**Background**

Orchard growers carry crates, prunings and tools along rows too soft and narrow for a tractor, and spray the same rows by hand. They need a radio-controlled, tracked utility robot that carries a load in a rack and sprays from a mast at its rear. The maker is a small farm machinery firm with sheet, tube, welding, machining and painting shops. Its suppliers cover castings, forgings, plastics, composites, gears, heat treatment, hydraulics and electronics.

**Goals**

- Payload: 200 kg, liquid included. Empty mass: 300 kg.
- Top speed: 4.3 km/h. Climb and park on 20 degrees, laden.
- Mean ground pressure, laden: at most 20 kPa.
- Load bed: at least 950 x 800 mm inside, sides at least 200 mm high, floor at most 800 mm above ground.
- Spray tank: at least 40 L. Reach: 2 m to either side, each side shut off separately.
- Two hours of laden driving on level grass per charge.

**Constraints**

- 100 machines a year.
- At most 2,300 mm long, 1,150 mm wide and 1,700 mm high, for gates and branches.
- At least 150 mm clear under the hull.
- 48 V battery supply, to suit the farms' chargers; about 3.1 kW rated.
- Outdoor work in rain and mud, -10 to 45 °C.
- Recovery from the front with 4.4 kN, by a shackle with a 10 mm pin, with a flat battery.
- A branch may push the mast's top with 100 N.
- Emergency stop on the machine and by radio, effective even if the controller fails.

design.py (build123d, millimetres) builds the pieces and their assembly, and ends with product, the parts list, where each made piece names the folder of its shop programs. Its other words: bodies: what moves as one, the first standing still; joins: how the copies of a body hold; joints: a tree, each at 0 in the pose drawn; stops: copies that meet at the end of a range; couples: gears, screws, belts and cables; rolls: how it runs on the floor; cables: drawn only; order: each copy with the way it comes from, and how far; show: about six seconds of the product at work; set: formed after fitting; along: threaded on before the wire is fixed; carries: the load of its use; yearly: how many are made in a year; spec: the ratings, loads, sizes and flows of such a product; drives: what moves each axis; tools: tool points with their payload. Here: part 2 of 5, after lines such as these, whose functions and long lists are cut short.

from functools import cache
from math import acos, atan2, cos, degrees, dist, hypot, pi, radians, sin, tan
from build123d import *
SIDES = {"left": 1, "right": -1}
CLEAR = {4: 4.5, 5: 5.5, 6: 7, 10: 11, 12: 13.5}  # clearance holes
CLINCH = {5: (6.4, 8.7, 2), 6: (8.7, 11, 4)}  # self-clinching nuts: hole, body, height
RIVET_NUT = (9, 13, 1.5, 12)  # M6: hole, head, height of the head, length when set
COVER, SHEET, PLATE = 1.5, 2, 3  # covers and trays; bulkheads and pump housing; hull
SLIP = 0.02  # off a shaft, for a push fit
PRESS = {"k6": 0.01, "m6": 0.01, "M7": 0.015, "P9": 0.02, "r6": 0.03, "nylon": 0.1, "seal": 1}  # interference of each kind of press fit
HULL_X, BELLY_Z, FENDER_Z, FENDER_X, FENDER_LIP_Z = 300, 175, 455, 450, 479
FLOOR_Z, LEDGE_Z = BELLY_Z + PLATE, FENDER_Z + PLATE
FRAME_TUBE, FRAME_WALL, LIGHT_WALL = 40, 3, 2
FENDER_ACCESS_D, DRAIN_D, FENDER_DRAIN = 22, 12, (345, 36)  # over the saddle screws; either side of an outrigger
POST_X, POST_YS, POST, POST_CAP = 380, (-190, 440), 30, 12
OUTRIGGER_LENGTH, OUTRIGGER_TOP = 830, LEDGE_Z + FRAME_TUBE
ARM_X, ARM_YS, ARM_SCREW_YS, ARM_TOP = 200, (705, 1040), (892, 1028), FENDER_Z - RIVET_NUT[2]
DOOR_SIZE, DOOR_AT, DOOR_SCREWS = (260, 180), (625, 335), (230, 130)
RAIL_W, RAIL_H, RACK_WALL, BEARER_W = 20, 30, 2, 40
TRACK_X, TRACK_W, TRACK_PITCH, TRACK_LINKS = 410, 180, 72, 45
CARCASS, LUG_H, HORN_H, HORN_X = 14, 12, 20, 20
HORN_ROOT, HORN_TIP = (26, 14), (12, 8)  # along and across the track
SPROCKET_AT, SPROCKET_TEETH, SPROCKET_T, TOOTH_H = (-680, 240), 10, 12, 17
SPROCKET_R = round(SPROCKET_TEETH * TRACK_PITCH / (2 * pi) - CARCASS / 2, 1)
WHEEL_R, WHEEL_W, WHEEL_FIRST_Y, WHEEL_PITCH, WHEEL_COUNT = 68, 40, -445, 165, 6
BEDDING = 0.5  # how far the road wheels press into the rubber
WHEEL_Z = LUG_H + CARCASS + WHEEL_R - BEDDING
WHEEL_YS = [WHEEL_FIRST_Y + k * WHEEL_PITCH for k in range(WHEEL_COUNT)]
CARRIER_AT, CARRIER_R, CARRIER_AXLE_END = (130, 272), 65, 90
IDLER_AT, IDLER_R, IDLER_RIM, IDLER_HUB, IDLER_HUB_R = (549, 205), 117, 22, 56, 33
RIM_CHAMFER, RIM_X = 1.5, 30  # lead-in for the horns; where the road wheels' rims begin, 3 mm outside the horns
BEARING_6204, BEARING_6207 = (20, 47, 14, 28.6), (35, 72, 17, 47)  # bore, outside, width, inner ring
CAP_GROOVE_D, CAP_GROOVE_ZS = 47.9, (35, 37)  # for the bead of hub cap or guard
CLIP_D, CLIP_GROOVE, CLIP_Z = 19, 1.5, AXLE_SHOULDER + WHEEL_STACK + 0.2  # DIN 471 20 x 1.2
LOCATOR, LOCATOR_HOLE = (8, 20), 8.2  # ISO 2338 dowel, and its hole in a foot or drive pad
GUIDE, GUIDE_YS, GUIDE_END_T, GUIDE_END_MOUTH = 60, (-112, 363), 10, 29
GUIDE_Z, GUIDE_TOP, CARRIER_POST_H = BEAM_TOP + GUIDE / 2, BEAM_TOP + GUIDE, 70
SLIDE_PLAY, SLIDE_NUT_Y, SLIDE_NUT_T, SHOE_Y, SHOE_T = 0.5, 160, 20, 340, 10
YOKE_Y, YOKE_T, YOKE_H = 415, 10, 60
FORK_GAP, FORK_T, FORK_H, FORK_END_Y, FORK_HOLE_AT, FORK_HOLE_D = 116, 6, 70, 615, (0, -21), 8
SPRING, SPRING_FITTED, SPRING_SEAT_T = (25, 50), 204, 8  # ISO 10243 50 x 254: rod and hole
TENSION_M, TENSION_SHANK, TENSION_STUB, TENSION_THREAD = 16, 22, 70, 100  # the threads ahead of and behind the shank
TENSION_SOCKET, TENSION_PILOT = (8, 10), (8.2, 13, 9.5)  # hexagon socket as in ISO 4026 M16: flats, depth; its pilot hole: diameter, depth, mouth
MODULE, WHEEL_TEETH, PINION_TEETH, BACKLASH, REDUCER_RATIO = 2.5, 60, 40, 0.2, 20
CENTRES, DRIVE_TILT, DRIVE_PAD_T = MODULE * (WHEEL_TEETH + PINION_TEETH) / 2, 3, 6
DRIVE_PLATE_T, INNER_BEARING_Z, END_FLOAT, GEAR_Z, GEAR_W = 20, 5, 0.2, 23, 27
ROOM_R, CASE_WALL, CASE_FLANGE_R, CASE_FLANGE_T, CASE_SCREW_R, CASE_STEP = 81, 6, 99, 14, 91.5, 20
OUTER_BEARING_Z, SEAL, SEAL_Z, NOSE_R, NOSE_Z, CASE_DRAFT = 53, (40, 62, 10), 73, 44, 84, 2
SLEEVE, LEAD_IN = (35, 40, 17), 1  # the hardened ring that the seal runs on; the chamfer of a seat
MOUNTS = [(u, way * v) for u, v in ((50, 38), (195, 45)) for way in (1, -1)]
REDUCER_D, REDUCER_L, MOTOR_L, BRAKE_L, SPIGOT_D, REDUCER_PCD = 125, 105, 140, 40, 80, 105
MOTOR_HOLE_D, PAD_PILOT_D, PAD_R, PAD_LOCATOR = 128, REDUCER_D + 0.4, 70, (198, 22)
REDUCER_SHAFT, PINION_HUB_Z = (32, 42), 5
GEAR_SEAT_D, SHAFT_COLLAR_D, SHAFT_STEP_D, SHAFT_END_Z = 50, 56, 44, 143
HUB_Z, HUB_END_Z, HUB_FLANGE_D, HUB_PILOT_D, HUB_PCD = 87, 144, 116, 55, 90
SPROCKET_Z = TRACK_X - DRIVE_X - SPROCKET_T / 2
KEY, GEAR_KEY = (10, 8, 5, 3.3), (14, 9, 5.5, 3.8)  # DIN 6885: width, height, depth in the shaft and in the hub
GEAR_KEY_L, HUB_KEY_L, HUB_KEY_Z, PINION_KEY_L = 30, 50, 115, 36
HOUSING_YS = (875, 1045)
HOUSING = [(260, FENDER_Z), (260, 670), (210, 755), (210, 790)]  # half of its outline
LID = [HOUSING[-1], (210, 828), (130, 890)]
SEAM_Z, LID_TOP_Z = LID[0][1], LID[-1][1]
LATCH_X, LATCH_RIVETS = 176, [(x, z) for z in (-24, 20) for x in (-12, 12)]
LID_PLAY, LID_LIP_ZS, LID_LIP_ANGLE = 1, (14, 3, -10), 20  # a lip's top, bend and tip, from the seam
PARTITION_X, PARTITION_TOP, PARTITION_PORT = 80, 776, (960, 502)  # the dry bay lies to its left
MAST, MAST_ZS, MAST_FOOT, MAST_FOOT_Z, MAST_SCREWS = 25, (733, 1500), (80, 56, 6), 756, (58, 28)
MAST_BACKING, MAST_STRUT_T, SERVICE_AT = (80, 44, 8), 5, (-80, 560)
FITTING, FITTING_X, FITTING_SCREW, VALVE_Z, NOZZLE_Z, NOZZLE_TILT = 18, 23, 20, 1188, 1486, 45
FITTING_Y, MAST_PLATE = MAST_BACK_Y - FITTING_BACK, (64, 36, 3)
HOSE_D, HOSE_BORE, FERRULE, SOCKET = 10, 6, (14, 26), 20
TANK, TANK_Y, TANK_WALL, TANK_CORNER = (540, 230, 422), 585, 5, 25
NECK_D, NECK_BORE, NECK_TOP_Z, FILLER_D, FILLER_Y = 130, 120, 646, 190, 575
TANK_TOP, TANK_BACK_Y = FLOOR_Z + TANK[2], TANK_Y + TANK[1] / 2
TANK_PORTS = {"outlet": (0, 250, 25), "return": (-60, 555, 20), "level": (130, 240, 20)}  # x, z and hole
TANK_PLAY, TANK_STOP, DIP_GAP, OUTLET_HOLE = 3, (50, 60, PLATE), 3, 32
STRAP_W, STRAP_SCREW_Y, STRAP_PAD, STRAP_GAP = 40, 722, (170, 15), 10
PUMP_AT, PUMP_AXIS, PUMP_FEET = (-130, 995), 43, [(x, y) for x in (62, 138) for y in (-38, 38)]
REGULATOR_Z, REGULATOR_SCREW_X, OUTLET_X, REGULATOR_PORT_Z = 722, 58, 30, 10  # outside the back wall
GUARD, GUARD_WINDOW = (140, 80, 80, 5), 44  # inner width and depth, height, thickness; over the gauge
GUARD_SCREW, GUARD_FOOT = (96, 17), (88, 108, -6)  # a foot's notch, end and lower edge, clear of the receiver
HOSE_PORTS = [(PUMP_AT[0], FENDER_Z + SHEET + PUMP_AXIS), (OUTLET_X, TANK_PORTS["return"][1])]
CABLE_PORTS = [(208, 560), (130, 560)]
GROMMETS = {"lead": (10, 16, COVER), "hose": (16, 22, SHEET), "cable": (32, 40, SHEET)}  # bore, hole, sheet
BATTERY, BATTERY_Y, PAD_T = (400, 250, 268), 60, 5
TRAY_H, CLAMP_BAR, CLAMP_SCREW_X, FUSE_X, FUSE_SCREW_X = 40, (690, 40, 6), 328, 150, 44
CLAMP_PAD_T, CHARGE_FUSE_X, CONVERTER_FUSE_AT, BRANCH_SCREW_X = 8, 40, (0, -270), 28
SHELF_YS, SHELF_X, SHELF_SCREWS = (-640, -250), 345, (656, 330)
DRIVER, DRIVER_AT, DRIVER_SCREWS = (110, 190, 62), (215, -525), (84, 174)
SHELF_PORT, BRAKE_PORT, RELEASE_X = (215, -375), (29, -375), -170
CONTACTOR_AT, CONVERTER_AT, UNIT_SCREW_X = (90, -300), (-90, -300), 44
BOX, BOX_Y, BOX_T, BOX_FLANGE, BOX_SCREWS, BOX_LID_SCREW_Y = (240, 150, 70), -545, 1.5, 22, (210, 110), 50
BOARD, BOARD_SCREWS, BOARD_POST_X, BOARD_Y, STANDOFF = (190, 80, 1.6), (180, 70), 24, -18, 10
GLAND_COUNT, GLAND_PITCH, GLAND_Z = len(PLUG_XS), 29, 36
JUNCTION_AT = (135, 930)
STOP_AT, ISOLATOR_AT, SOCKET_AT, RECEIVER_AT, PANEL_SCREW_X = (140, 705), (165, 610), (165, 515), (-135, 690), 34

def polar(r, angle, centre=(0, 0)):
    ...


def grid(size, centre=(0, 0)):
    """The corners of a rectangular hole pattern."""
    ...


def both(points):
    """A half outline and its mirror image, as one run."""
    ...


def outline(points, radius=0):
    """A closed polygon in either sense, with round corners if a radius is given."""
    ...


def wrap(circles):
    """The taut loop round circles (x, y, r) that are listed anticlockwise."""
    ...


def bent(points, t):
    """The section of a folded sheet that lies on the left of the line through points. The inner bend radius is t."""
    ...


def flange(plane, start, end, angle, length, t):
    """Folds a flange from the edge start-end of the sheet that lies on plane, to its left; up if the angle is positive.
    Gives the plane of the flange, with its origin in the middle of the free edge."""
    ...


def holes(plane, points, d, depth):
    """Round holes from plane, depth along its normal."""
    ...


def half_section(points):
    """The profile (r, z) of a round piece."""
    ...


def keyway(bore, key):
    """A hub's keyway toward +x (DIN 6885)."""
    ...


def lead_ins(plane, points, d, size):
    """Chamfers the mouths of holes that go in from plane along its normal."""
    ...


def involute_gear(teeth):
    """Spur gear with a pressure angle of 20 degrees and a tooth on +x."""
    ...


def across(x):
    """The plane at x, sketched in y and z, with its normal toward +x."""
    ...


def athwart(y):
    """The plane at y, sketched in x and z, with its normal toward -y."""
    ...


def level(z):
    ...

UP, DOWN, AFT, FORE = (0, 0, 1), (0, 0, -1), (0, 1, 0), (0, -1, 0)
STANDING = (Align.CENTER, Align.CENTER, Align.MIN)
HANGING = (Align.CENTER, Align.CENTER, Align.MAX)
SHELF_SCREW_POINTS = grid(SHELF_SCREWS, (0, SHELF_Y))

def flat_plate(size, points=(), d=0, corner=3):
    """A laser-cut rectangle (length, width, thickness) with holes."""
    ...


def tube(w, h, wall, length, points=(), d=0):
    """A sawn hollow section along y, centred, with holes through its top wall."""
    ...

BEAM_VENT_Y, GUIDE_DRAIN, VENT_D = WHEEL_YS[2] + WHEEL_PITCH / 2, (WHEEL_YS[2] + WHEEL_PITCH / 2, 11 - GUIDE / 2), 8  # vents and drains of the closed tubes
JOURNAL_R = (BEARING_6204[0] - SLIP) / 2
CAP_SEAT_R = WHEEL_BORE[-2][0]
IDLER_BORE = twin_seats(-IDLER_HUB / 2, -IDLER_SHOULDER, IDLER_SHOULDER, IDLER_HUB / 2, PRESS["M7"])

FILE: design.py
def idler_casting(stock):
    """Hub, pierced web and rim, with draft; stock is left on the rim's outside and the hub's ends."""
    draft, web, rim, hub = tan(radians(2)), 4, IDLER_RIM / 2, IDLER_HUB / 2 + stock
    half = [(IDLER_R + stock * (1 + rim * draft / 2), 0), (IDLER_R + stock, rim), (IDLER_R - 10, rim), (IDLER_R - 16, web), (IDLER_HUB_R + 7, web), (IDLER_HUB_R + 1, web + 6), (IDLER_HUB_R + 1 - (hub - web - 6) * draft, hub), (0, hub)]
    with BuildPart() as part:
        revolve(half_section(half + [(r, -z) for r, z in reversed(half[1:])]), Axis.Z)
        with BuildSketch():
            with PolarLocations(70, 5):
                Circle(22)
        extrude(amount=web, both=True, taper=-3, mode=Mode.SUBTRACT)
    return part.part


IDLER_EDGE = [(IDLER_R, IDLER_RIM / 2 - RIM_CHAMFER), (IDLER_R - RIM_CHAMFER, IDLER_RIM / 2)]


def make_idler():
    with BuildPart() as part:
        add(idler_casting(0))
        for way in (1, -1):
            revolve(half_section([(r, way * z) for r, z in [*IDLER_EDGE, (IDLER_R, IDLER_RIM / 2)]]), Axis.Z, mode=Mode.SUBTRACT)
        revolve(half_section([(0, -IDLER_HUB / 2), *IDLER_BORE, (0, IDLER_HUB / 2)]), Axis.Z, mode=Mode.SUBTRACT)
    return part.part


IDLER_AXLE_THREAD = 22
IDLER_AXLE_OUTSIDE = [(JOURNAL_R - 1, -FORK_GAP / 2), (JOURNAL_R, 1 - FORK_GAP / 2), (JOURNAL_R, FORK_GAP / 2 - 1), (JOURNAL_R - 1, FORK_GAP / 2)]
SPACER = (BEARING_6204[0] + 0.5, 27, (FORK_GAP - IDLER_HUB) / 2 - 0.2)  # bore, outside, length


def make_idler_axle():  # tapped M10 at both ends
    with BuildPart() as part:
        revolve(half_section([(0, -FORK_GAP / 2), *IDLER_AXLE_OUTSIDE, (0, FORK_GAP / 2)]), Axis.Z)
        for end in (Plane.XY.offset(-FORK_GAP / 2), Plane.YX.offset(-FORK_GAP / 2)):
            holes(end, [(0, 0)], 10, IDLER_AXLE_THREAD)
            holes(end, [(0, 0)], 8.5, IDLER_AXLE_THREAD + 4)
    return part.part


def ring(bore, outside, length):
    with BuildPart() as part:
        Cylinder(outside / 2, length, align=STANDING)
        Hole(bore / 2)
    return part.part


def make_idler_spacer():
    return ring(*SPACER)


def make_fork_arm():
    """Sketched in y and z about the idler's axle."""
    root, end = YOKE_Y - IDLER_AT[0], FORK_END_Y - IDLER_AT[0]
    with BuildPart() as part:
        with BuildSketch() as plan:
            add(outline([(root, -FORK_H / 2), (end, -FORK_H / 2), (end, FORK_H / 2), (root, FORK_H / 2)]))
            fillet(plan.vertices().group_by(Axis.X)[-1], 28)
            fillet(plan.vertices().group_by(Axis.X)[0], 10)
        extrude(amount=FORK_T)
        holes(Plane.XY, [(0, 0)], CLEAR[10], FORK_T)
        holes(Plane.XY, [FORK_HOLE_AT], FORK_HOLE_D, FORK_T)
    return part.part


YOKE_Z = (GUIDE_Z + IDLER_AT[1]) / 2


def make_yoke():  # its hole vents the slide
    return flat_plate((FORK_GAP, YOKE_H, YOKE_T), [(0, 0)], 10, 2)


SLIDE_L, SHOE = YOKE_Y - SLIDE_NUT_Y - SLIDE_NUT_T, GUIDE - 2 * FRAME_WALL - SLIDE_PLAY


def make_slide():
    return tube(FRAME_TUBE, FRAME_TUBE, FRAME_WALL, SLIDE_L)


def shoe_outline():
    """Runs greased in the guide; the notch clears the tube's weld seam."""
    with BuildSketch() as plan:
        RectangleRounded(SHOE, SHOE, FRAME_WALL + 1)
        with Locations((0, SHOE / 2)):
            Rectangle(12, 2, mode=Mode.SUBTRACT)
    return plan.sketch


def make_slide_shoe():
    """With the nut, 190 mm ahead of it, it holds the idler's rim in line to 1.5 mm."""
    with BuildPart() as part:
        with BuildSketch():
            add(shoe_outline())
            RectangleRounded(FRAME_TUBE + 0.2, FRAME_TUBE + 0.2, 2 * FRAME_WALL, mode=Mode.SUBTRACT)
        extrude(amount=SHOE_T)
    return part.part


def make_slide_nut():  # tapped M16
    with BuildPart() as part:
        extrude(shoe_outline(), SLIDE_NUT_T)
        holes(Plane.XY, [(0, 0)], TENSION_M, SLIDE_NUT_T)
    return part.part


GUIDE_L, GUIDE_Y = GUIDE_YS[1] - GUIDE_YS[0], sum(GUIDE_YS) / 2


def make_guide():
    """Holds the recoil spring and the slide."""
    with BuildPart() as part:
        add(tube(GUIDE, GUIDE, FRAME_WALL, GUIDE_L))
        holes(across(-GUIDE / 2), [(GUIDE_DRAIN[0] - GUIDE_Y, GUIDE_DRAIN[1])], VENT_D, GUIDE)
    return part.part


GUIDE_END_BORE = TENSION_SHANK + 0.5


def guide_end_blank():
    return flat_plate((GUIDE, GUIDE, GUIDE_END_T), corner=2 * FRAME_WALL)


def make_guide_end():
    """Countersunk on the spring's side, it leads the tension screw's shoulder in as the spring is drawn up."""
    with BuildPart() as part:
        add(guide_end_blank())
        with Locations((0, 0, GUIDE_END_T)):
            CounterSinkHole(GUIDE_END_BORE / 2, GUIDE_END_MOUTH / 2, counter_sink_angle=90)
    return part.part


def make_spring_seat():
    return ring(TENSION_M + 0.5, SPRING[1], SPRING_SEAT_T)


def tension_end(shoulder, length):
    """The profile of one threaded end of the tension screw, from the shank outward."""
    way, tip = length / abs(length), shoulder + length
    return [(TENSION_SHANK / 2, shoulder), (TENSION_M / 2, shoulder), (TENSION_M / 2, tip - 1.5 * way), (TENSION_M / 2 - 1.5, tip)]


TENSION_FRONT, TENSION_REAR = tension_end(-GUIDE_END_T, -TENSION_STUB), tension_end(SPRING_FITTED, TENSION_THREAD)
TENSION_THREAD_ZS = [(TENSION_FRONT[-1][1], -GUIDE_END_T - 4), (TENSION_REAR[-1][1], SPRING_FITTED + 4)]


def make_tension_screw():
    """A key in its front end holds it while the nut draws the spring up and the washer tight on the shoulder; the key then turns it either way, and it pushes the slide."""
    tip, (d, depth, mouth) = TENSION_FRONT[-1][1], TENSION_PILOT
    pilot = [(0, tip + depth), (d / 2, tip + depth), (d / 2, tip + (mouth - d) / 2 / tan(radians(30))), (mouth / 2, tip)]
    with BuildPart() as part:
        revolve(half_section([*pilot, *TENSION_FRONT[::-1], *TENSION_REAR, (0, TENSION_REAR[-1][1])]), Axis.Z)
        with BuildSketch(level(tip)):
            RegularPolygon(TENSION_SOCKET[0] / 2, 6, major_radius=False)
        extrude(amount=TENSION_SOCKET[1], mode=Mode.SUBTRACT)
    return part.part


def track_loop(out):
    """The track's section at a depth from its inner face."""
    wheels = [(*SPROCKET_AT, SPROCKET_R), *[(WHEEL_YS[k], WHEEL_Z, WHEEL_R - BEDDING) for k in (0, -1)], (*IDLER_AT, IDLER_R), (*CARRIER_AT, CARRIER_R)]
    return wrap([(y, z, r + out) for y, z, r in wheels])


def make_track():
    """Endless rubber track: sprocket holes, guide horns and staggered lugs."""
    # Its steel cords and core bars are drawn as one with the rubber
    cord = track_loop(CARCASS / 2).outer_wire()
    first = cord.param_at_point((SPROCKET_AT[0] - SPROCKET_R - CARCASS / 2, SPROCKET_AT[1], 0))

    def link(k):
        """On the cord line: x along the track, y across it, z outward."""
        at = (first + k / TRACK_LINKS) % 1
        point, way = cord.position_at(at), cord.tangent_at(at)
        return Plane((0, point.X, point.Y), (0, way.X, way.Y), (0, way.Y, -way.X))

    edge, skin = TRACK_W / 2, CARCASS / 2
    lug = [(-22, 13), (4, 13), (22, 62), (22, edge), (-6, edge), (-6, 62)]
    with BuildPart() as horn:
        loft([level(1 - skin) * Face.make_rect(*HORN_ROOT), level(-skin - HORN_H) * Face.make_rect(*HORN_TIP)], ruled=True)
    with BuildPart() as part:
        extrude(across(0) * (track_loop(CARCASS) - track_loop(0)), edge, both=True)
        lugs = [link(k + (side > 0) / 2).offset(1) * outline([(x, side * y) for x, y in lug]) for k in range(TRACK_LINKS) for side in (1, -1)]
        extrude(lugs, skin + LUG_H - 1)
        with Locations([link(k + 0.5).location * Pos(0, side * HORN_X) for k in range(TRACK_LINKS) for side in (1, -1)]):
            add(horn.part)
        extrude([link(k) * Face.make_rect(46, 22) for k in range(TRACK_LINKS)], CARCASS, both=True, mode=Mode.SUBTRACT)
        extrude(across(0) * track_loop(CARCASS + LUG_H), edge, both=True, mode=Mode.INTERSECT)
    return part.part


# ---------------------------------------------------------------- final drive: a grease-filled spur stage
# Flange sealant closes the case's joint and the gearmotor's flange, and thread lock the holes of the screws; neither is drawn

HUB_SCREWS = [polar(HUB_PCD / 2, 30 + 60 * k) for k in range(6)]
REDUCER_SCREWS = [polar(REDUCER_PCD / 2, 45 + 90 * k) for k in range(4)]
CASE_SCREWS = [polar(CASE_SCREW_R, a) for a in (81, 130, 180, 230, 279)] + [polar(CASE_SCREW_R - CASE_STEP, a, (CENTRES, 0)) for a in (-72, 0, 72)]
CASE_SCREWS += [polar(CASE_SCREW_R - CASE_STEP / 2, way * 81, (CENTRES / 2 + 8, 0)) for way in (1, -1)]
DOWELS, DOWEL, DOWEL_DEPTH = [polar(CASE_SCREW_R, 155), polar(CASE_SCREW_R - CASE_STEP, -55, (CENTRES, 0))], (6, 20), 10
DOWEL_DRILL, DOWEL_REAMED, DOWEL_DRILLED = DOWEL[0] - 0.2, DOWEL_DEPTH + 0.5, DOWEL_DEPTH + 1.5  # blind in plate and case, which shut the pins in
CASE_COUNTERBORE, REDUCER_COUNTERBORE, BEARING_RELIEF = (11, 7), (18, 10.5), (62, 1.5)
TEETH_END_Z, BEARING_END_Z = GEAR_Z + GEAR_W, INNER_BEARING_Z + BEARING_6207[2]
OUTPUT_SEAT_D, POCKET_Z = BEARING_6207[1] + SLIP, INNER_BEARING_Z - END_FLOAT  # H7: the outer rings stand still, and slide in by hand
SLEEVE_Z, DOWEL_LEAD_IN, LOCATOR_DEPTH = OUTER_BEARING_Z + BEARING_6207[2], 0.4, LOCATOR[1] - DRIVE_PAD_T
CASE_PLUGS, CASE_TOP = [(CENTRES + 28, way * 32) for way in (1, -1)], OUTER_BEARING_Z + CASE_WALL  # M10 x 1: breather above, drain below


def case_outline(r):
    return wrap([(0, 0, r), (CENTRES, 0, r - CASE_STEP)])


def drive_plate_outline():
    u, v = MOUNTS[2]
    motor = (CENTRES, 0, CASE_FLANGE_R - CASE_STEP)
    return wrap([(0, 0, CASE_FLANGE_R), motor, (u, -v, 14), (u, v, 14), motor])


def make_drive_plate():
    """Carries the gearmotor, the inner output bearing and the case; it is screwed to the drive pad from inside the hull."""
    with BuildPart() as part:
        extrude(drive_plate_outline(), DRIVE_PLATE_T)
        holes(Plane.XY, [(CENTRES, 0)], SPIGOT_D, DRIVE_PLATE_T)
        holes(level(POCKET_Z), [(0, 0)], OUTPUT_SEAT_D, DRIVE_PLATE_T)
        holes(level(POCKET_Z - BEARING_RELIEF[1]), [(0, 0)], BEARING_RELIEF[0], DRIVE_PLATE_T)
        with Locations([(CENTRES + x, y, DRIVE_PLATE_T) for x, y in REDUCER_SCREWS]):
            CounterBoreHole(CLEAR[10] / 2, REDUCER_COUNTERBORE[0] / 2, REDUCER_COUNTERBORE[1])
        holes(Plane.XY, CASE_SCREWS, CLEAR[6], DRIVE_PLATE_T)
        holes(Plane.XY, CASE_SCREWS, *CASE_COUNTERBORE)
        holes(Plane.XY, MOUNTS, 10, DRIVE_PLATE_T)
        for d, depth in ((DOWEL[0], DOWEL_DEPTH), (DOWEL_DRILL, DOWEL_DRILLED)):
            holes(level(DRIVE_PLATE_T - depth), DOWELS, d, depth)
        holes(Plane.XY, [PAD_LOCATOR], LOCATOR[0], LOCATOR_DEPTH)
        with Locations((*PAD_LOCATOR, LOCATOR_DEPTH)):  # the drill's point
            Cone(LOCATOR[0] / 2 - 0.1, 0, 2.8, align=STANDING, mode=Mode.SUBTRACT)
        joint = Plane.YX.offset(-DRIVE_PLATE_T)
        lead_ins(joint, [(0, 0)], OUTPUT_SEAT_D, LEAD_IN)
        lead_ins(joint, [p[::-1] for p in DOWELS], DOWEL[0], DOWEL_LEAD_IN)
        lead_ins(Plane.XY, [(CENTRES, 0)], SPIGOT_D, LEAD_IN)
    return part.part


def gear_room(stock):
    """The hollow of the case, from its joint face."""
    with BuildPart() as part:
        rim = level(DRIVE_PLATE_T - stock) * case_outline(ROOM_R + stock * tan(radians(CASE_DRAFT)))
        extrude(rim, OUTER_BEARING_Z - DRIVE_PLATE_T + stock, taper=CASE_DRAFT)
        fillet(part.edges().group_by(Axis.Z)[-1], 2.5)
    return part.part


def gear_case_casting(stock):
    """The dish with its flange and nose; stock is left on the joint face."""
    face = level(DRIVE_PLATE_T - stock)
    with BuildPart() as part:
        extrude(face * case_outline(CASE_FLANGE_R + stock * tan(radians(CASE_DRAFT))), CASE_FLANGE_T + stock, taper=CASE_DRAFT)
        extrude(level(DRIVE_PLATE_T) * case_outline(ROOM_R + CASE_WALL), OUTER_BEARING_Z + CASE_WALL - DRIVE_PLATE_T, taper=CASE_DRAFT)
        with BuildSketch(level(OUTER_BEARING_Z)):
            Circle(NOSE_R + 1)
        extrude(amount=NOSE_Z - OUTER_BEARING_Z, taper=CASE_DRAFT)
        fillet(part.edges().filter_by_position(Axis.Z, OUTER_BEARING_Z + CASE_WALL, OUTER_BEARING_Z + CASE_WALL), 4)
        flange_top = part.faces().filter_by_position(Axis.Z, DRIVE_PLATE_T + CASE_FLANGE_T, DRIVE_PLATE_T + CASE_FLANGE_T).filter_by(Plane.XY)[0]
        fillet(flange_top.inner_wires()[0].edges(), 2)
        add(gear_room(stock), mode=Mode.SUBTRACT)
    return part.part


NOSE_BORES = [(OUTPUT_SEAT_D, OUTER_BEARING_Z, SLEEVE_Z), (SEAL[1] - 6, SLEEVE_Z, SEAL_Z), (SEAL[1], SEAL_Z, NOSE_Z)]  # bearing, land, seal: diameter, start, end


def make_gear_case():
    """The seal goes in from outside, and is changed with the drive in place."""
    with BuildPart() as part:
        add(gear_case_casting(0))
        for d, start, end in NOSE_BORES:
            holes(level(start), [(0, 0)], d, end - start)
        lead_ins(level(OUTER_BEARING_Z), [(0, 0)], OUTPUT_SEAT_D, LEAD_IN)
        lead_ins(Plane.YX.offset(-NOSE_Z), [(0, 0)], SEAL[1], LEAD_IN)
        lead_ins(level(DRIVE_PLATE_T), DOWELS, DOWEL[0], DOWEL_LEAD_IN)
        holes(level(OUTER_BEARING_Z), CASE_PLUGS, 10, CASE_WALL)
        holes(level(DRIVE_PLATE_T), CASE_SCREWS, 6, CASE_FLANGE_T)
        for d, depth in ((DOWEL[0], DOWEL_REAMED), (DOWEL_DRILL, DOWEL_DRILLED)):
            holes(level(DRIVE_PLATE_T), DOWELS, d, depth)
    return part.part


SHAFT_R, SEAT_R, STEP_R, SHAFT_THREAD = BEARING_6207[0] / 2, (GEAR_SEAT_D + PRESS["r6"]) / 2, SHAFT_STEP_D / 2, 26
TIGHT_R, EASY_R, COLLAR_END_Z = SHAFT_R + PRESS["k6"] / 2, SHAFT_R - SLIP / 2, OUTER_BEARING_Z - 1  # under the bearings, under sleeve and hub
SHAFT_INNER = [(TIGHT_R - 1, INNER_BEARING_Z), (TIGHT_R, INNER_BEARING_Z + 1), (TIGHT_R, BEARING_END_Z), (STEP_R, BEARING_END_Z), (STEP_R, GEAR_Z),
               (SEAT_R - 0.5, GEAR_Z), (SEAT_R, GEAR_Z + 0.5), (SEAT_R, TEETH_END_Z), (SHAFT_COLLAR_D / 2, TEETH_END_Z)]
SHAFT_OUTER = [(SHAFT_COLLAR_D / 2, COLLAR_END_Z), (STEP_R, COLLAR_END_Z), (STEP_R, OUTER_BEARING_Z), (TIGHT_R, OUTER_BEARING_Z), (TIGHT_R, SLEEVE_Z),
               (EASY_R, SLEEVE_Z), (EASY_R, SHAFT_END_Z - 1), (EASY_R - 1, SHAFT_END_Z)]
GEAR_KEY_Z = (BEARING_END_Z + OUTER_BEARING_Z) / 2
KEY_FLOORS = [GEAR_SEAT_D / 2 - GEAR_KEY[2], SHAFT_R - KEY[2]]
KEY_SEATS = [(GEAR_KEY_Z, OUTER_BEARING_Z - BEARING_END_Z + GEAR_KEY[0] + 2, GEAR_KEY[0] - PRESS["P9"]), (HUB_KEY_Z, HUB_KEY_L, KEY[0] - PRESS["P9"])]  # middle, length, width


def make_output_shaft():
    """Two 6207 seats, the gear wheel's seat against a collar with a keyway right through, and the sprocket hub's seat with an M12 end thread."""
    with BuildPart() as part:
        revolve(half_section([(0, INNER_BEARING_Z), *SHAFT_INNER, *SHAFT_OUTER, (0, SHAFT_END_Z)]), Axis.Z)
        for floor, (z, length, width) in zip(KEY_FLOORS, KEY_SEATS):
            with BuildSketch(across(floor)):
                with Locations((0, z)):
                    SlotOverall(length, width, rotation=90)
            extrude(amount=SHAFT_R, mode=Mode.SUBTRACT)
        holes(Plane.YX.offset(-SHAFT_END_Z), [(0, 0)], 12, SHAFT_THREAD)
        holes(Plane.YX.offset(-SHAFT_END_Z), [(0, 0)], 10.2, SHAFT_THREAD + 5)
    return part.part


GEAR_HOLES, GEAR_HOLE_D = [polar(51, 18 + 36 * k) for k in range(10)], 24
PINION_HUB_D, PINION_RECESS_D, PINION_SEAT_Z = 50, 80, REDUCER_SHAFT[1] + 0.5


def make_gear_wheel():
    with BuildPart() as part:
        extrude(level(GEAR_Z) * involute_gear(WHEEL_TEETH), GEAR_W, dir=UP)
        holes(Plane.XY, [(0, 0)], GEAR_SEAT_D, TEETH_END_Z)
        lead_ins(Plane.YX.offset(-TEETH_END_Z), [(0, 0)], GEAR_SEAT_D, LEAD_IN)
        holes(Plane.XY, GEAR_HOLES, GEAR_HOLE_D, TEETH_END_Z)
        extrude(keyway(GEAR_SEAT_D, GEAR_KEY), TEETH_END_Z, mode=Mode.SUBTRACT)
    return part.part


def make_pinion():
    with BuildPart() as part:
        extrude(level(GEAR_Z) * involute_gear(PINION_TEETH), GEAR_W, dir=UP)
        with Locations((0, 0, PINION_HUB_Z)):
            Cylinder(PINION_HUB_D / 2, GEAR_Z - PINION_HUB_Z, align=STANDING)
        holes(Plane.XY, [(0, 0)], REDUCER_SHAFT[0], TEETH_END_Z)
        lead_ins(level(PINION_HUB_Z), [(0, 0)], REDUCER_SHAFT[0], LEAD_IN)
        holes(level(PINION_SEAT_Z), [(0, 0)], PINION_RECESS_D, GEAR_W)
        extrude(keyway(REDUCER_SHAFT[0], KEY), TEETH_END_Z, mode=Mode.SUBTRACT)
    return part.part


HUB_EDGE = [(HUB_FLANGE_D / 2 - 0.5, HUB_Z), (HUB_FLANGE_D / 2, HUB_Z + 0.5)]
HUB_PILOT = [(HUB_FLANGE_D / 2, SPROCKET_Z), (HUB_PILOT_D / 2 - 0.15, SPROCKET_Z), (HUB_PILOT_D / 2 - 0.15, HUB_END_Z - 1), (HUB_PILOT_D / 2 - 1, HUB_END_Z)]
HUB_BORE = [(SHAFT_R + 0.5, HUB_Z), (SHAFT_R, HUB_Z + 0.5), (SHAFT_R, HUB_END_Z - 0.5), (SHAFT_R + 0.5, HUB_END_Z)]


def make_sprocket_hub():
    """It clamps the seal's sleeve against the outer bearing, and its flange keeps the mud off the seal; the bore is 35 H7."""
    with BuildPart() as part:
        revolve(half_section(HUB_EDGE + HUB_PILOT + HUB_BORE[::-1]), Axis.Z)
        holes(level(HUB_Z), HUB_SCREWS, 10, SPROCKET_Z - HUB_Z)
        extrude(keyway(2 * SHAFT_R, KEY), HUB_END_Z, mode=Mode.SUBTRACT)
    return part.part


def make_sprocket():
    """Ten teeth for the track's 72 mm pitch; the core bars lie on the root circle between them."""
    step, tip = 360 / SPROCKET_TEETH, SPROCKET_R + TOOTH_H
    with BuildPart() as part:
        with BuildSketch():
            with BuildLine():
                for at in [k * step for k in range(SPROCKET_TEETH)]:
                    ThreePointArc(polar(SPROCKET_R, at - 9), polar(tip - 8, at - 6.4), polar(tip, at - 2.5))
                    Line(polar(tip, at - 2.5), polar(tip, at + 2.5))
                    ThreePointArc(polar(tip, at + 2.5), polar(tip - 8, at + 6.4), polar(SPROCKET_R, at + 9))
                    ThreePointArc(*(polar(SPROCKET_R, at + a) for a in (9, step / 2, step - 9)))
            make_face()
        extrude(amount=SPROCKET_T, dir=UP)
        holes(Plane.XY, [(0, 0)], HUB_PILOT_D, SPROCKET_T)
        holes(Plane.XY, HUB_SCREWS, CLEAR[10], SPROCKET_T)
        holes(Plane.XY, [polar(78, k * step) for k in range(SPROCKET_TEETH)], 30, SPROCKET_T)
    return part.part


END_WASHER = (CLEAR[12], 52, 6)


def make_end_washer():
    return ring(*END_WASHER)


# ---------------------------------------------------------------- spray unit

MAST_SCREW_POINTS = grid(MAST_SCREWS, (0, MAST_FOOT_Z))
REGULATOR_SCREWS = [(side * REGULATOR_SCREW_X, REGULATOR_Z) for side in SIDES.values()]
GUARD_SCREWS = [(side * GUARD_SCREW[0], REGULATOR_Z + GUARD_SCREW[1]) for side in SIDES.values()]
REGULATOR_PORTS = [(way * OUTLET_X, REGULATOR_Z - way * REGULATOR_PORT_Z) for way in (-1, 1)]  # inlet and return
PANEL_SCREWS = [(x + way * PANEL_SCREW_X, z) for x, z in (ISOLATOR_AT, SOCKET_AT, RECEIVER_AT) for way in (1, -1)]
RIVET_POINTS = [(side * LATCH_X + x, SEAM_Z + z) for side in SIDES.values() for x, z in LATCH_RIVETS]
PUMP_SCREWS = [(PUMP_AT[0] + x, PUMP_AT[1] + y) for x, y in PUMP_FEET]
JUNCTION_SCREWS = [(JUNCTION_AT[0] + way * PANEL_SCREW_X, JUNCTION_AT[1]) for way in (1, -1)]
HOUSING_SCREWS = [(side * ARM_X, y) for side in SIDES.values() for y in ARM_SCREW_YS]
HOUSING_DEPTH, RIVET_HOLE = HOUSING_YS[1] - HOUSING_YS[0] - 2 * SHEET, 4.2


def make_housing_front():
    with BuildPart() as part:
        extrude(outline(both(HOUSING)), SHEET)
        holes(Plane.XY, MAST_SCREW_POINTS, CLEAR[6], SHEET)
        holes(Plane.XY, [p for p in RIVET_POINTS if p[1] < SEAM_Z], RIVET_HOLE, SHEET)
        holes(Plane.XY, HOSE_PORTS, GROMMETS["hose"][1], SHEET)
        holes(Plane.XY, CABLE_PORTS, GROMMETS["cable"][1], SHEET)
    return part.part


def make_housing_back():  # the control panel
    with BuildPart() as part:
        with BuildSketch():
            add(outline(both(HOUSING)))
            with Locations(SERVICE_AT):  # the way to the pump
                RectangleRounded(DOOR_SIZE[0] - 60, DOOR_SIZE[1] - 60, 15, mode=Mode.SUBTRACT)
        extrude(amount=SHEET)
        holes(Plane.XY, grid(DOOR_SCREWS, SERVICE_AT) + GUARD_SCREWS, CLINCH[6][0], SHEET)
        holes(Plane.XY, [STOP_AT], 22.5, SHEET)
        holes(Plane.XY, [ISOLATOR_AT, SOCKET_AT], 42, SHEET)
        holes(Plane.XY, [RECEIVER_AT], 16, SHEET)
        holes(Plane.XY, REGULATOR_PORTS, FERRULE[0] + 2, SHEET)
        holes(Plane.XY, PANEL_SCREWS + REGULATOR_SCREWS, CLINCH[5][0], SHEET)
        holes(Plane.XY, [p for p in RIVET_POINTS if p[1] < SEAM_Z], RIVET_HOLE, SHEET)
    return part.part


def make_housing_shell():
    with BuildPart() as part:
        extrude(athwart(HOUSING_YS[0] + SHEET) * bent(both(HOUSING), SHEET), HOUSING_DEPTH, dir=AFT)
        holes(level(FENDER_Z), HOUSING_SCREWS, CLEAR[6], SHEET)
        holes(level(FENDER_Z), PUMP_SCREWS + JUNCTION_SCREWS, CLINCH[5][0], SHEET)
        holes(level(FENDER_Z), [(PARTITION_X + way * 25, PUMP_AT[1] + 20) for way in (1, -1)], DRAIN_D, SHEET)  # a drain in each bay
    return part.part


def make_partition():
    """Parts pump and hoses from isolator, socket, stop button and junction box; sketched in y and z."""
    (y0, y1), z0 = (HOUSING_YS[0] + SHEET, HOUSING_YS[1] - SHEET), FENDER_Z + SHEET
    with BuildPart() as part:
        extrude(outline([(y0, z0), (y1, z0), (y1, PARTITION_TOP), (y0, PARTITION_TOP)]), SHEET)
        holes(Plane.XY, [PARTITION_PORT], GROMMETS["hose"][1], SHEET)
    return part.part


def make_lid_end():
    with BuildPart() as part:
        extrude(outline(both(LID)), SHEET)
        holes(Plane.XY, [p for p in RIVET_POINTS if p[1] > SEAM_Z], RIVET_HOLE, SHEET)
    return part.part


def make_lid_shell():
    with BuildPart() as part:
        extrude(athwart(HOUSING_YS[0] + SHEET) * bent(both(LID[::-1])[::-1], SHEET), HOUSING_DEPTH, dir=AFT)
    return part.part


def make_lid_lip():
    """Bent inward above the seam and tapered, it leads the lid into the housing from 5 mm aside, and leaves it 1 mm of play all round."""
    top, knee, tip = LID_LIP_ZS
    x = LID[0][0] - SHEET - LID_PLAY
    with BuildPart() as part:
        extrude(across(0) * bent([(0, top), (0, knee), ((knee - tip) * tan(radians(LID_LIP_ANGLE)), tip)], SHEET), x, both=True)
        leg = Plane((0, 0, knee), (1, 0, 0), (0, *polar(1, LID_LIP_ANGLE)))
        corners = [leg * outline([(side * x, 3), (side * x, 15), (side * (x - 5), 15)]) for side in SIDES.values()]
        extrude(corners, SHEET, dir=leg.z_dir, mode=Mode.SUBTRACT)
    return part.part


def make_mast():
    return tube(MAST, MAST, RACK_WALL, MAST_ZS[1] - MAST_ZS[0])


def make_mast_foot():
    return flat_plate(MAST_FOOT, grid(MAST_SCREWS), CLEAR[6], 4)


def make_mast_backing():  # tapped M6
    return flat_plate(MAST_BACKING, grid(MAST_SCREWS), 6)


MAST_STRUT_L = HOUSING_DEPTH - MAST_BACKING[2]


def make_mast_strut():
    """Spans the housing, so that its front and back take the mast's moment in their own planes."""
    return flat_plate((MAST_STRUT_L, MAST_BACKING[1], MAST_STRUT_T))

def make_mast_plate():  # behind the valves and the nozzles
    return flat_plate(MAST_PLATE, grid((2 * FITTING_X, FITTING_SCREW)), CLEAR[4])


def make_regulator_guard():
    """A hoop over the regulator, on a wall at y = 0; the gauge shows through its window, and the knob is reached from below."""
    (width, depth, height, t), (notch, end, low) = GUARD, GUARD_FOOT
    with BuildPart() as part:
        extrude(bent(both([(width / 2, depth), (width / 2, 0), (end, 0)]), t), height / 2, both=True)
        corners = [athwart(0) * outline([(side * notch, low), (side * end, low), (side * end, -height / 2), (side * notch, -height / 2)]) for side in SIDES.values()]
        extrude(corners, t, dir=AFT, mode=Mode.SUBTRACT)
        holes(athwart(t), [(side * GUARD_SCREW[0], GUARD_SCREW[1]) for side in SIDES.values()], CLEAR[6], t)
        holes(athwart(depth + t), [(0, 0)], GUARD_WINDOW, t)
    return part.part


TANK_RIB_XS, TANK_RIB = (-100, 100), (36, 10, 8)  # stiffening grooves: width, depth, edge radius


def tank_body(inset):
    """The tank's outside, or its inside at a wall's depth, from the middle of its bottom."""
    size = [v - 2 * inset for v in TANK]
    with BuildPart() as part:
        with Locations((0, 0, inset)):
            Box(*size, align=STANDING)
        fillet(part.edges(), TANK_CORNER - inset)
        r = (TANK_RIB[0] ** 2 / 4 + TANK_RIB[1] ** 2) / (2 * TANK_RIB[1])
        for way in (1, -1):
            with Locations([(x, way * (TANK[1] / 2 + r - TANK_RIB[1]), TANK[2] / 2 + 10) for x in TANK_RIB_XS]):
                Cylinder(r + inset, TANK[2] - 220, mode=Mode.SUBTRACT)
                with Locations([(0, 0, end * (TANK[2] - 220) / 2) for end in (1, -1)]):
                    Sphere(r + inset, mode=Mode.SUBTRACT)
        walls = part.faces().filter_by(Plane.XZ)
        fillet([edge for wall in walls for groove in wall.inner_wires() for edge in groove.edges()], TANK_RIB[2] - inset)
    return part.part


def make_tank():  # 45 litres, rotationally moulded
    with BuildPart() as part:
        add(tank_body(0))
        add(tank_body(TANK_WALL), mode=Mode.SUBTRACT)
        holes(level(TANK[2] - 2 * TANK_WALL), [(0, FILLER_Y - TANK_Y)], NECK_BORE, 2 * TANK_WALL)
        for x, z, d in TANK_PORTS.values():
            holes(athwart(TANK[1] / 2), [(x, z - FLOOR_Z)], d, 2 * TANK_WALL)
    return part.part


STRAP_FEET = [(POST_YS[1], OUTRIGGER_TOP + RIVET_NUT[2]), (STRAP_SCREW_Y, FENDER_Z)]


def make_tank_strap():
    """Clears the tank all round; a sponge pad under its top takes up the moulding's scatter."""
    front, back, top = TANK_Y - TANK[1] / 2 - TANK_PLAY, TANK_BACK_Y + TANK_PLAY, TANK_TOP + STRAP_GAP
    (y0, z0), (y1, z1) = STRAP_FEET
    line = [(y0 - 15, z0), (front, z0), (front, top), (back, top), (back, z1), (y1 + 15, z1)]
    with BuildPart() as part:
        extrude(across(0) * bent(line, SHEET), STRAP_W / 2, both=True)
        holes(level(z1), [(0, y0), (0, y1)], CLEAR[6], z0 - z1 + SHEET)
    return part.part


# ---------------------------------------------------------------- electrics

DRIVER_SCREW_POINTS = [p for side in SIDES.values() for p in grid(DRIVER_SCREWS, (side * DRIVER_AT[0], DRIVER_AT[1]))]
UNIT_SCREW_POINTS = [(x + way * UNIT_SCREW_X, y) for x, y in (CONTACTOR_AT, CONVERTER_AT) for way in (1, -1)]
BRANCH_SCREW_POINTS = [(CONVERTER_FUSE_AT[0] + way * BRANCH_SCREW_X, CONVERTER_FUSE_AT[1]) for way in (1, -1)]
BOX_SCREW_POINTS = grid(BOX_SCREWS, (0, BOX_Y))
BOX_LID_SCREWS = grid((BOX[0] + BOX_FLANGE + 2, 2 * BOX_LID_SCREW_Y))
BOARD_HOLES = grid(BOARD_SCREWS) + [(way * BOARD_POST_X, 0) for way in (1, -1)]  # the last two take the push on the fuses
BOARD_POSTS = [(x, y + BOARD_Y) for x, y in BOARD_HOLES]
GLAND_XS = [(k - (GLAND_COUNT - 1) / 2) * GLAND_PITCH for k in range(GLAND_COUNT)]
GASKET_T, GASKET_FITTED, GASKET_HOLE_D = 5, 3, 18  # closed-cell EPDM sponge; heavy washers in its holes stop the lid
BOX_LID_Z = BOX[2] + GASKET_FITTED
GASKET_Z = BOX[2] - (GASKET_T - GASKET_FITTED) / 2  # at its free thickness, half of its squeeze in the box and half in the lid
FUSE_SCREWS = [(x + way * reach, 0) for x, reach in ((FUSE_X, FUSE_SCREW_X), (CHARGE_FUSE_X, BRANCH_SCREW_X), (RELEASE_X, FUSE_SCREW_X)) for way in (1, -1)]


def make_shelf():
    """Bridges the hull over the motors, with a flange down each long edge."""
    x, (y0, y1) = HULL_X - 10, SHELF_YS
    ear = [(x, y0), (x, y0 + 10), (SHELF_X, y0 + 10), (SHELF_X, y1 - 10), (x, y1 - 10), (x, y1)]
    base = level(LEDGE_Z)
    with BuildPart() as part:
        extrude(base * outline(both(ear)), SHEET)
        flange(base, (-x, y1), (x, y1), -90, 22, SHEET)
        flange(base, (x, y0), (-x, y0), -90, 22, SHEET)
        holes(base, SHELF_SCREW_POINTS, CLEAR[6] + 1, SHEET)
        holes(base, DRIVER_SCREW_POINTS + UNIT_SCREW_POINTS + BRANCH_SCREW_POINTS + BOX_SCREW_POINTS, CLINCH[5][0], SHEET)
        holes(base, [(side * SHELF_PORT[0], SHELF_PORT[1]) for side in SIDES.values()], GROMMETS["cable"][1], SHEET)
        holes(base, [BRAKE_PORT], GROMMETS["hose"][1], SHEET)
    return part.part


def make_control_box():
    x, y = (v / 2 - 2 * BOX_T for v in BOX[:2])
    with BuildPart() as part:
        extrude(Face.make_rect(2 * x, 2 * y), BOX_T)
        for way in (1, -1):
            flange(Plane.XY, (-way * x, way * y), (way * x, way * y), 90, BOX[2] - 2 * BOX_T, BOX_T)
            wall = flange(Plane.XY, (way * x, way * y), (way * x, -way * y), 90, BOX[2] - 4 * BOX_T, BOX_T)
            flange(wall, (-y, 0), (y, 0), -90, BOX_FLANGE, BOX_T)
        holes(Plane.XY, grid(BOX_SCREWS), CLEAR[5], BOX_T)
        holes(Plane.XY, BOARD_POSTS, 4.2, BOX_T)
        holes(level(BOX[2] - BOX_T), BOX_LID_SCREWS, CLINCH[5][0], BOX_T)
        holes(athwart(BOX[1] / 2), [(x, GLAND_Z) for x in GLAND_XS], 16.5, BOX_T)
    return part.part


BOX_LID = (BOX[0] + 2 * (BOX_FLANGE + BOX_T), BOX[1] + 6)


def make_box_lid():
    x, y = BOX_LID[0] / 2, BOX_LID[1] / 2 + BOX_T
    with BuildPart() as part:
        extrude(across(0) * bent(both([(y, 0), (y, -12)]), BOX_T), x, both=True)
        holes(Plane.XY, BOX_LID_SCREWS, CLEAR[5], BOX_T)
    return part.part


def make_box_gasket():
    with BuildPart() as part:
        with BuildSketch():
            RectangleRounded(*BOX_LID, 3)
            RectangleRounded(BOX[0] - 10, BOX[1] - 14, 5, mode=Mode.SUBTRACT)
        extrude(amount=GASKET_T)
        holes(Plane.XY, BOX_LID_SCREWS, GASKET_HOLE_D, GASKET_T)
    return part.part


CORNER_SEAL = (5, 2 * BOX_T, BOX[2])


def make_corner_seal():
    """A bead of sealant in each open corner of the folded box."""
    with BuildPart() as part:
        Box(*CORNER_SEAL, align=STANDING)
    return part.part


def make_control_board():
    return flat_plate(BOARD, BOARD_HOLES, 3.2, 2)


def make_battery_pad():
    return flat_plate((50, BATTERY[1] - 20, PAD_T))


def make_clamp_pad():
    return flat_plate((BATTERY[0] - 40, CLAMP_BAR[1], CLAMP_PAD_T))


def make_clamp_bar():
    with BuildPart() as part:
        add(flat_plate(CLAMP_BAR, [(side * CLAMP_SCREW_X, 0) for side in SIDES.values()], CLEAR[6] + 1))
        holes(Plane.XY, FUSE_SCREWS, 5, CLAMP_BAR[2])
    return part.part


# ---------------------------------------------------------------- standard parts

def shank(d, length):
    return [(0, -length), (d / 2 - min(0.12 * d, 0.6), -length), (d / 2, min(0.12 * d, 0.6) - length), (d / 2, 0)]


def hexagon(flats, z=0):
    return level(z) * outline([polar(flats / 2 / cos(radians(30)), 60 * k) for k in range(6)])


def socket_screw(d, length):  # ISO 4762
    head, key = {3: (5.5, 2.5), 6: (10, 5), 10: (16, 8)}[d]
    with BuildPart() as part:
        revolve(half_section([*shank(d, length), (head / 2, 0), (head / 2, 0.9 * d), (0.45 * head, d), (0, d)]), Axis.Z)
        extrude(hexagon(key, 0.45 * d), d, mode=Mode.SUBTRACT)
    return part.part


def button_screw(d, length):  # ISO 7380
    head, key = {4: (7.6, 2.5), 5: (9.5, 3), 6: (10.5, 4), 10: (17.5, 6)}[d]
    with BuildPart() as part:
        revolve(half_section([*shank(d, length), (head / 2, 0), (head / 2, 0.08 * d), (0.43 * head, 0.26 * d), (0.6 * key, 0.55 * d), (0, 0.55 * d)]), Axis.Z)
        extrude(hexagon(key, 0.22 * d), d, mode=Mode.SUBTRACT)
    return part.part


def hex_screw(d, length):  # ISO 4017
    flats, head = {10: (16, 6.4), 12: (18, 7.5)}[d]
    with BuildPart() as part:
        revolve(half_section([*shank(d, length), (0, 0)]), Axis.Z)
        extrude(hexagon(flats), head)
    return part.part


def nut(d, flats, height):
    with BuildPart() as part:
        extrude(hexagon(flats), height)
        Hole(d / 2)
    return part.part


WASHERS = {10: (10.5, 20, 2)}  # ISO 7089
RIVET_NUT_PLAIN = 4  # below it lies the thread
HEAVY_WASHER, TENSION_WASHER = (6.4, 17, 3), (17, 40, 6)  # DIN 7349
PINION_WASHER, BONDED_SEAL = (10.5, 40, 2.5), (5.7, 10, 1)


def turned(points):
    with BuildPart() as part:
        revolve(half_section(points), Axis.Z)
    return part.part


def clinch_nut(d):
    hole, body, height = CLINCH[d]
    return turned([(d / 2, -0.9), (hole / 2, -0.9), (hole / 2, 0), (body / 2, 0), (body / 2, height), (d / 2, height)])


def make_rivet_nut():
    hole, head, height, length = RIVET_NUT
    bulge = [(hole / 2, -LIGHT_WALL), (head / 2 - 0.5, -LIGHT_WALL), (head / 2 - 0.5, -LIGHT_WALL - 1.5), (hole / 2, -LIGHT_WALL - 1.5)]
    return turned([(3.6, height), (head / 2, height), (head / 2, 0), (hole / 2, 0), *bulge, (hole / 2, -length), (3, -length), (3, -RIVET_NUT_PLAIN), (3.6, -RIVET_NUT_PLAIN)])


def make_tension_nut():  # ISO 7040 M16
    with BuildPart() as part:
        extrude(hexagon(24), 14.8)
        Cylinder(11.3, 19.6, align=STANDING)
        Hole(TENSION_M / 2)
    return part.part


def dowel(d, length):  # ISO 2338
    r, end = (d + PRESS["m6"]) / 2, d / 10
    return turned([(0, 0), (r - end, 0), (r, end), (r, length - end), (r - end, length), (0, length)])


DIAMOND_D = 5.95


def make_diamond_pin():
    """Its head bears only toward +y and -y, on lands of 1.5 mm, and so takes 0.1 mm of error along x."""
    r, head = (DOWEL[0] + PRESS["m6"]) / 2, DIAMOND_D / 2
    with BuildPart() as part:
        revolve(half_section([(0, 0), (r - 0.6, 0), (r, 0.6), (r, DOWEL_DEPTH), (head, DOWEL_DEPTH), (head, DOWEL[1] - 0.6), (head - 0.6, DOWEL[1]), (0, DOWEL[1])]), Axis.Z)
        for way in (1, -1):
            relief = [(way * x, y) for x, y in ((0.4, r + 0.5), (2.4, 0), (0.4, -r - 0.5), (r + 1, -r - 0.5), (r + 1, r + 0.5))]
            extrude(level(DOWEL_DEPTH) * outline(relief), DOWEL[1], dir=UP, mode=Mode.SUBTRACT)
    return part.part


def make_recoil_spring():  # drawn as the tube that its coils fill, as fitted
    return ring(*SPRING, SPRING_FITTED)


def rivet(grip):
    return turned([(0, 2.4), (2, 1.8), (3.5, 0), (2, 0), (2, -grip), (3.5, -grip), (2, -grip - 1.8), (0, -grip - 2.4)])


BALLS_6204, BALLS_6207 = (34.5, 7.9), (53.5, 11.1)  # pitch circle and ball


def inner_ring(size, balls):
    with BuildPart() as part:
        add(ring(size[0], size[3], size[2]))
        with Locations((0, 0, size[2] / 2)):
            Torus(balls[0] / 2, balls[1] / 2 + 0.05, mode=Mode.SUBTRACT)
    return part.part


def outer_ring(size, balls):  # balls, cage and seals are drawn as one with it, the balls as one bead
    with BuildPart() as part:
        add(ring(size[3] + 0.1, size[1], size[2]))
        with Locations((0, 0, size[2] / 2)):
            Torus(balls[0] / 2, balls[1] / 2)
    return part.part


def parallel_key(size, length):  # DIN 6885 A, standing on the keyway's floor toward +x
    with BuildPart() as part:
        with BuildSketch(Plane.YZ):
            SlotOverall(length, size[0], rotation=90)
        extrude(amount=size[1])
    return part.part


def make_gear_key():  # DIN 6885 B, likewise; the two bearings' inner rings shut it in
    with BuildPart() as part:
        Box(GEAR_KEY[1], GEAR_KEY[0], GEAR_KEY_L, align=(Align.MIN, Align.CENTER, Align.CENTER))
    return part.part


def make_seal_sleeve():
    bore, r, length = SLEEVE[0] / 2, SLEEVE[1] / 2, SLEEVE[2]
    return turned([(bore, 0), (r, 0), (r, length - 1), (r - 0.3, length), (bore, length)])


def make_breather():
    with BuildPart() as part:
        revolve(half_section([(1.5, -CASE_WALL), (5, -CASE_WALL), (5, 4), (5.5, 4), (5.5, 10), (0, 11), (0, 8), (1.5, 8)]), Axis.Z)
        extrude(hexagon(13), 4)
    return part.part


def make_case_plug():  # DIN 906
    with BuildPart() as part:
        Cylinder(5, 8, align=HANGING)
        extrude(hexagon(5), -4, mode=Mode.SUBTRACT)
    return part.part


def make_blanking_plug():
    r = FENDER_ACCESS_D / 2
    barb = [(r, -PLATE), (r + 0.5, -PLATE - 0.3), (r - 0.5, -PLATE - 5), (r - 1.2, -PLATE - 5)]
    return turned([(0, 1.5), (r + 1.5, 1.5), (r + 2, 0), (r, 0), *barb, (r - 1.2, 0), (0, 0)])


def make_circlip():  # DIN 471 20 x 1.2
    with BuildPart() as part:
        with BuildSketch():
            with Locations((-0.5, 0)):
                Circle(11.9)
            with Locations((11.5, 0)):
                Rectangle(4.5, 9)
            Circle(CLIP_D / 2, mode=Mode.SUBTRACT)
            Rectangle(20, 1.5, align=(Align.MIN, Align.CENTER), mode=Mode.SUBTRACT)
        extrude(amount=1.2)
    return part.part


CAP_R = CAP_SEAT_R - 0.05


def snap_cap(crown):
    """A skirt with a bead for the wheel's groove and a flange, under a crown (r, z)."""
    r, (low, high) = CAP_R, (z - WHEEL_W for z in CAP_GROOVE_ZS)
    bead = [(r - 0.3, -6), (r, low), (r + 0.45, high - 0.7), (r + 0.45, high - 0.3), (r, high)]
    return turned([(r - 0.8, -6), *bead, (r, 0), (r + 2, 0), (r + 2, 1), *crown, (r - 1.9, 0), (r - 0.8, -1)])


def make_hub_cap():
    return snap_cap([(CAP_R - 1, 1), (CAP_R - 2, 14), (CAP_R - 6, 18), (0, 19), (0, 18), (CAP_R - 6.5, 17), (CAP_R - 2.9, 13.6)])


def make_roller_guard():
    return snap_cap([(JOURNAL_R + 0.5, 1), (JOURNAL_R + 0.5, 0)])


def make_shaft_seal():
    bore, outside, width = (v / (2 if k < 2 else 1) for k, v in enumerate(SEAL))
    return turned([(outside, 0), (outside, width), (bore, width), (bore, width - 1.5), (bore + 1.5, width - 3), (bore, 2), (bore + 3, 1), (bore + 3, width - 3), (outside - 2, width - 3), (outside - 2, 0)])


def grommet(kind):
    bore, hole, t = GROMMETS[kind][0] / 2, GROMMETS[kind][1] / 2, GROMMETS[kind][2]
    lip = hole + 1.5
    return turned([(bore, -2), (hole, -2), (lip, 0), (hole, 0), (hole, t), (lip, t), (lip, t + 2), (bore, t + 2)])


def make_gland():
    with BuildPart() as part:
        revolve(half_section([(0, -8), (8, -8), (8, 1), (7.6, 1), (7.6, 5.5), (10.6, 5.5), (10.6, 19), (7.6, 25), (0, 25)]), Axis.Z)
        extrude(hexagon(19), 3.5)
        holes(level(-8), [(0, 0)], 10, 33)
    return part.part


def make_mast_plug():  # its ribs are drawn as pressed flat
    with BuildPart() as part:
        extrude(Face.make_rect(MAST, MAST).fillet_2d(4, Face.make_rect(MAST, MAST).vertices()), 4)
        with BuildSketch():
            RectangleRounded(MAST - 2 * RACK_WALL, MAST - 2 * RACK_WALL, RACK_WALL)
        extrude(amount=-12)
    return part.part


# ---------------------------------------------------------------- bought units

MOTOR_Z, BRAKE_Z = -REDUCER_L - MOTOR_L, -REDUCER_L - MOTOR_L - BRAKE_L
PINION_KEY_Z, REDUCER_THREAD = (PINION_HUB_Z + REDUCER_SHAFT[1]) / 2, 19
BRAKE_R, MOTOR_REACH = 50, 59  # terminal box and release lever pass through the drive pad


def make_reducer_case():
    r = REDUCER_D / 2
    with BuildPart() as part:
        outside = [(SPIGOT_D / 2 - 0.5, 4), (SPIGOT_D / 2 - SLIP, 3.5), (SPIGOT_D / 2 - SLIP, 0), (r, 0), (r, -28), (r - 3, -30), (r - 3, 22 - REDUCER_L), (r, 20 - REDUCER_L), (r, -REDUCER_L)]
        revolve(half_section([*outside, (11.05, -REDUCER_L), (11.05, 10 - REDUCER_L), (50, 10 - REDUCER_L), (50, -25), (20.05, -25), (20.05, 4)]), Axis.Z)
        holes(Plane.XY.offset(-REDUCER_THREAD), REDUCER_SCREWS, 10, REDUCER_THREAD)
    return part.part


def make_reducer_output():
    r, end = (REDUCER_SHAFT[0] + PRESS["r6"]) / 2, REDUCER_SHAFT[1]
    with BuildPart() as part:
        revolve(half_section([(0, -40), (11.2, -40), (11.2, -60), (48, -60), (48, -25.2), (20, -25.2), (20, PINION_HUB_Z), (r, PINION_HUB_Z), (r, end - 1), (r - 1, end), (0, end)]), Axis.Z)
        with Locations((REDUCER_SHAFT[0] / 2 - KEY[2], 0, PINION_KEY_Z)):
            add(parallel_key((KEY[0] - PRESS["P9"], KEY[1]), PINION_KEY_L), mode=Mode.SUBTRACT)
        holes(level(end - REDUCER_THREAD), [(0, 0)], 10, REDUCER_THREAD)
    return part.part


def make_motor_stator():
    with BuildPart() as part:
        with BuildSketch(level(MOTOR_Z)):
            Circle(54)
            with PolarLocations(56, 24, 7.5):
                Rectangle(10, 3)
        extrude(amount=MOTOR_L)
        with Locations((MOTOR_REACH - 7, 0, MOTOR_Z + 30)):
            Box(14, 36, 50)
        holes(level(MOTOR_Z), [(0, 0)], 22.1, MOTOR_L)
        holes(level(MOTOR_Z + 18), [(0, 0)], 67, MOTOR_L - 36)
    return part.part


def make_motor_rotor():
    disc, core = BRAKE_Z + 20, (MOTOR_Z + 18.2, -REDUCER_L - 18.2)
    return turned([(0, disc), (38, disc), (38, disc + 6), (11, disc + 6), (11, core[0]), (33, core[0]), (33, core[1]), (11, core[1]), (11, -40.2), (0, -40.2)])


def make_motor_brake():
    with BuildPart() as part:
        outside = [(0, BRAKE_Z), (BRAKE_R - 3, BRAKE_Z), (BRAKE_R, BRAKE_Z + 3), (BRAKE_R, MOTOR_Z)]
        revolve(half_section([*outside, (11.05, MOTOR_Z), (11.05, BRAKE_Z + 26.3), (40, BRAKE_Z + 26.3), (40, BRAKE_Z + 19.7), (0, BRAKE_Z + 19.7)]), Axis.Z)
        with Locations((MOTOR_REACH - 6, 0, BRAKE_Z + 10)):  # the hand release
            Box(12, 20, 12)
    return part.part


TERMINALS, STUD_H = {"plus": (135, -95), "minus": (-135, -95), "charge": (150, 90)}, 22
HANDLE, HANDLE_Y = (130, 16, 44), 80


def make_battery():
    """With three shrouded plug terminals and two handles."""
    with BuildPart() as part:
        Box(*BATTERY, align=STANDING)
        fillet(part.edges().filter_by(Axis.Z), 10)
        with Locations([(*p, BATTERY[2]) for p in TERMINALS.values()]):
            Cylinder(8, STUD_H, align=STANDING)
        with BuildSketch(athwart(HANDLE_Y), athwart(-HANDLE_Y)):
            with Locations((0, BATTERY[2])):
                RectangleRounded(HANDLE[0], 2 * HANDLE[2], 16)
                RectangleRounded(HANDLE[0] - 20, 2 * HANDLE[2] - 20, 6, mode=Mode.SUBTRACT)
        extrude(amount=HANDLE[1] / 2, both=True)
    return part.part


def flanged_unit(body, screw_x, extra=()):
    """A case (length, width, height) on a 4 mm base with two M5 fixing holes."""
    with BuildPart() as part:
        with BuildSketch():
            RectangleRounded(2 * screw_x + 16, min(body[1], 30), 5)
        extrude(amount=4)
        with BuildSketch():
            RectangleRounded(body[0], body[1], 4)
        extrude(amount=body[2])
        for x, y, z, d, h in extra:
            with Locations((x, y, z)):
                Cylinder(d / 2, h, align=STANDING)
        holes(Plane.XY, [(screw_x, 0), (-screw_x, 0)], CLEAR[5], 4)
    return part.part


FUSE, CONTACTOR, CONVERTER, JUNCTION, RECEIVER = (72, 36, 30), (60, 56, 58), (72, 74, 32), (52, 30, 36), (52, 44, 22)


def make_fuse():
    return flanged_unit(FUSE, FUSE_SCREW_X)


BRANCH_FUSE = (40, 24, 22)


def make_branch_fuse():
    return flanged_unit(BRANCH_FUSE, BRANCH_SCREW_X)
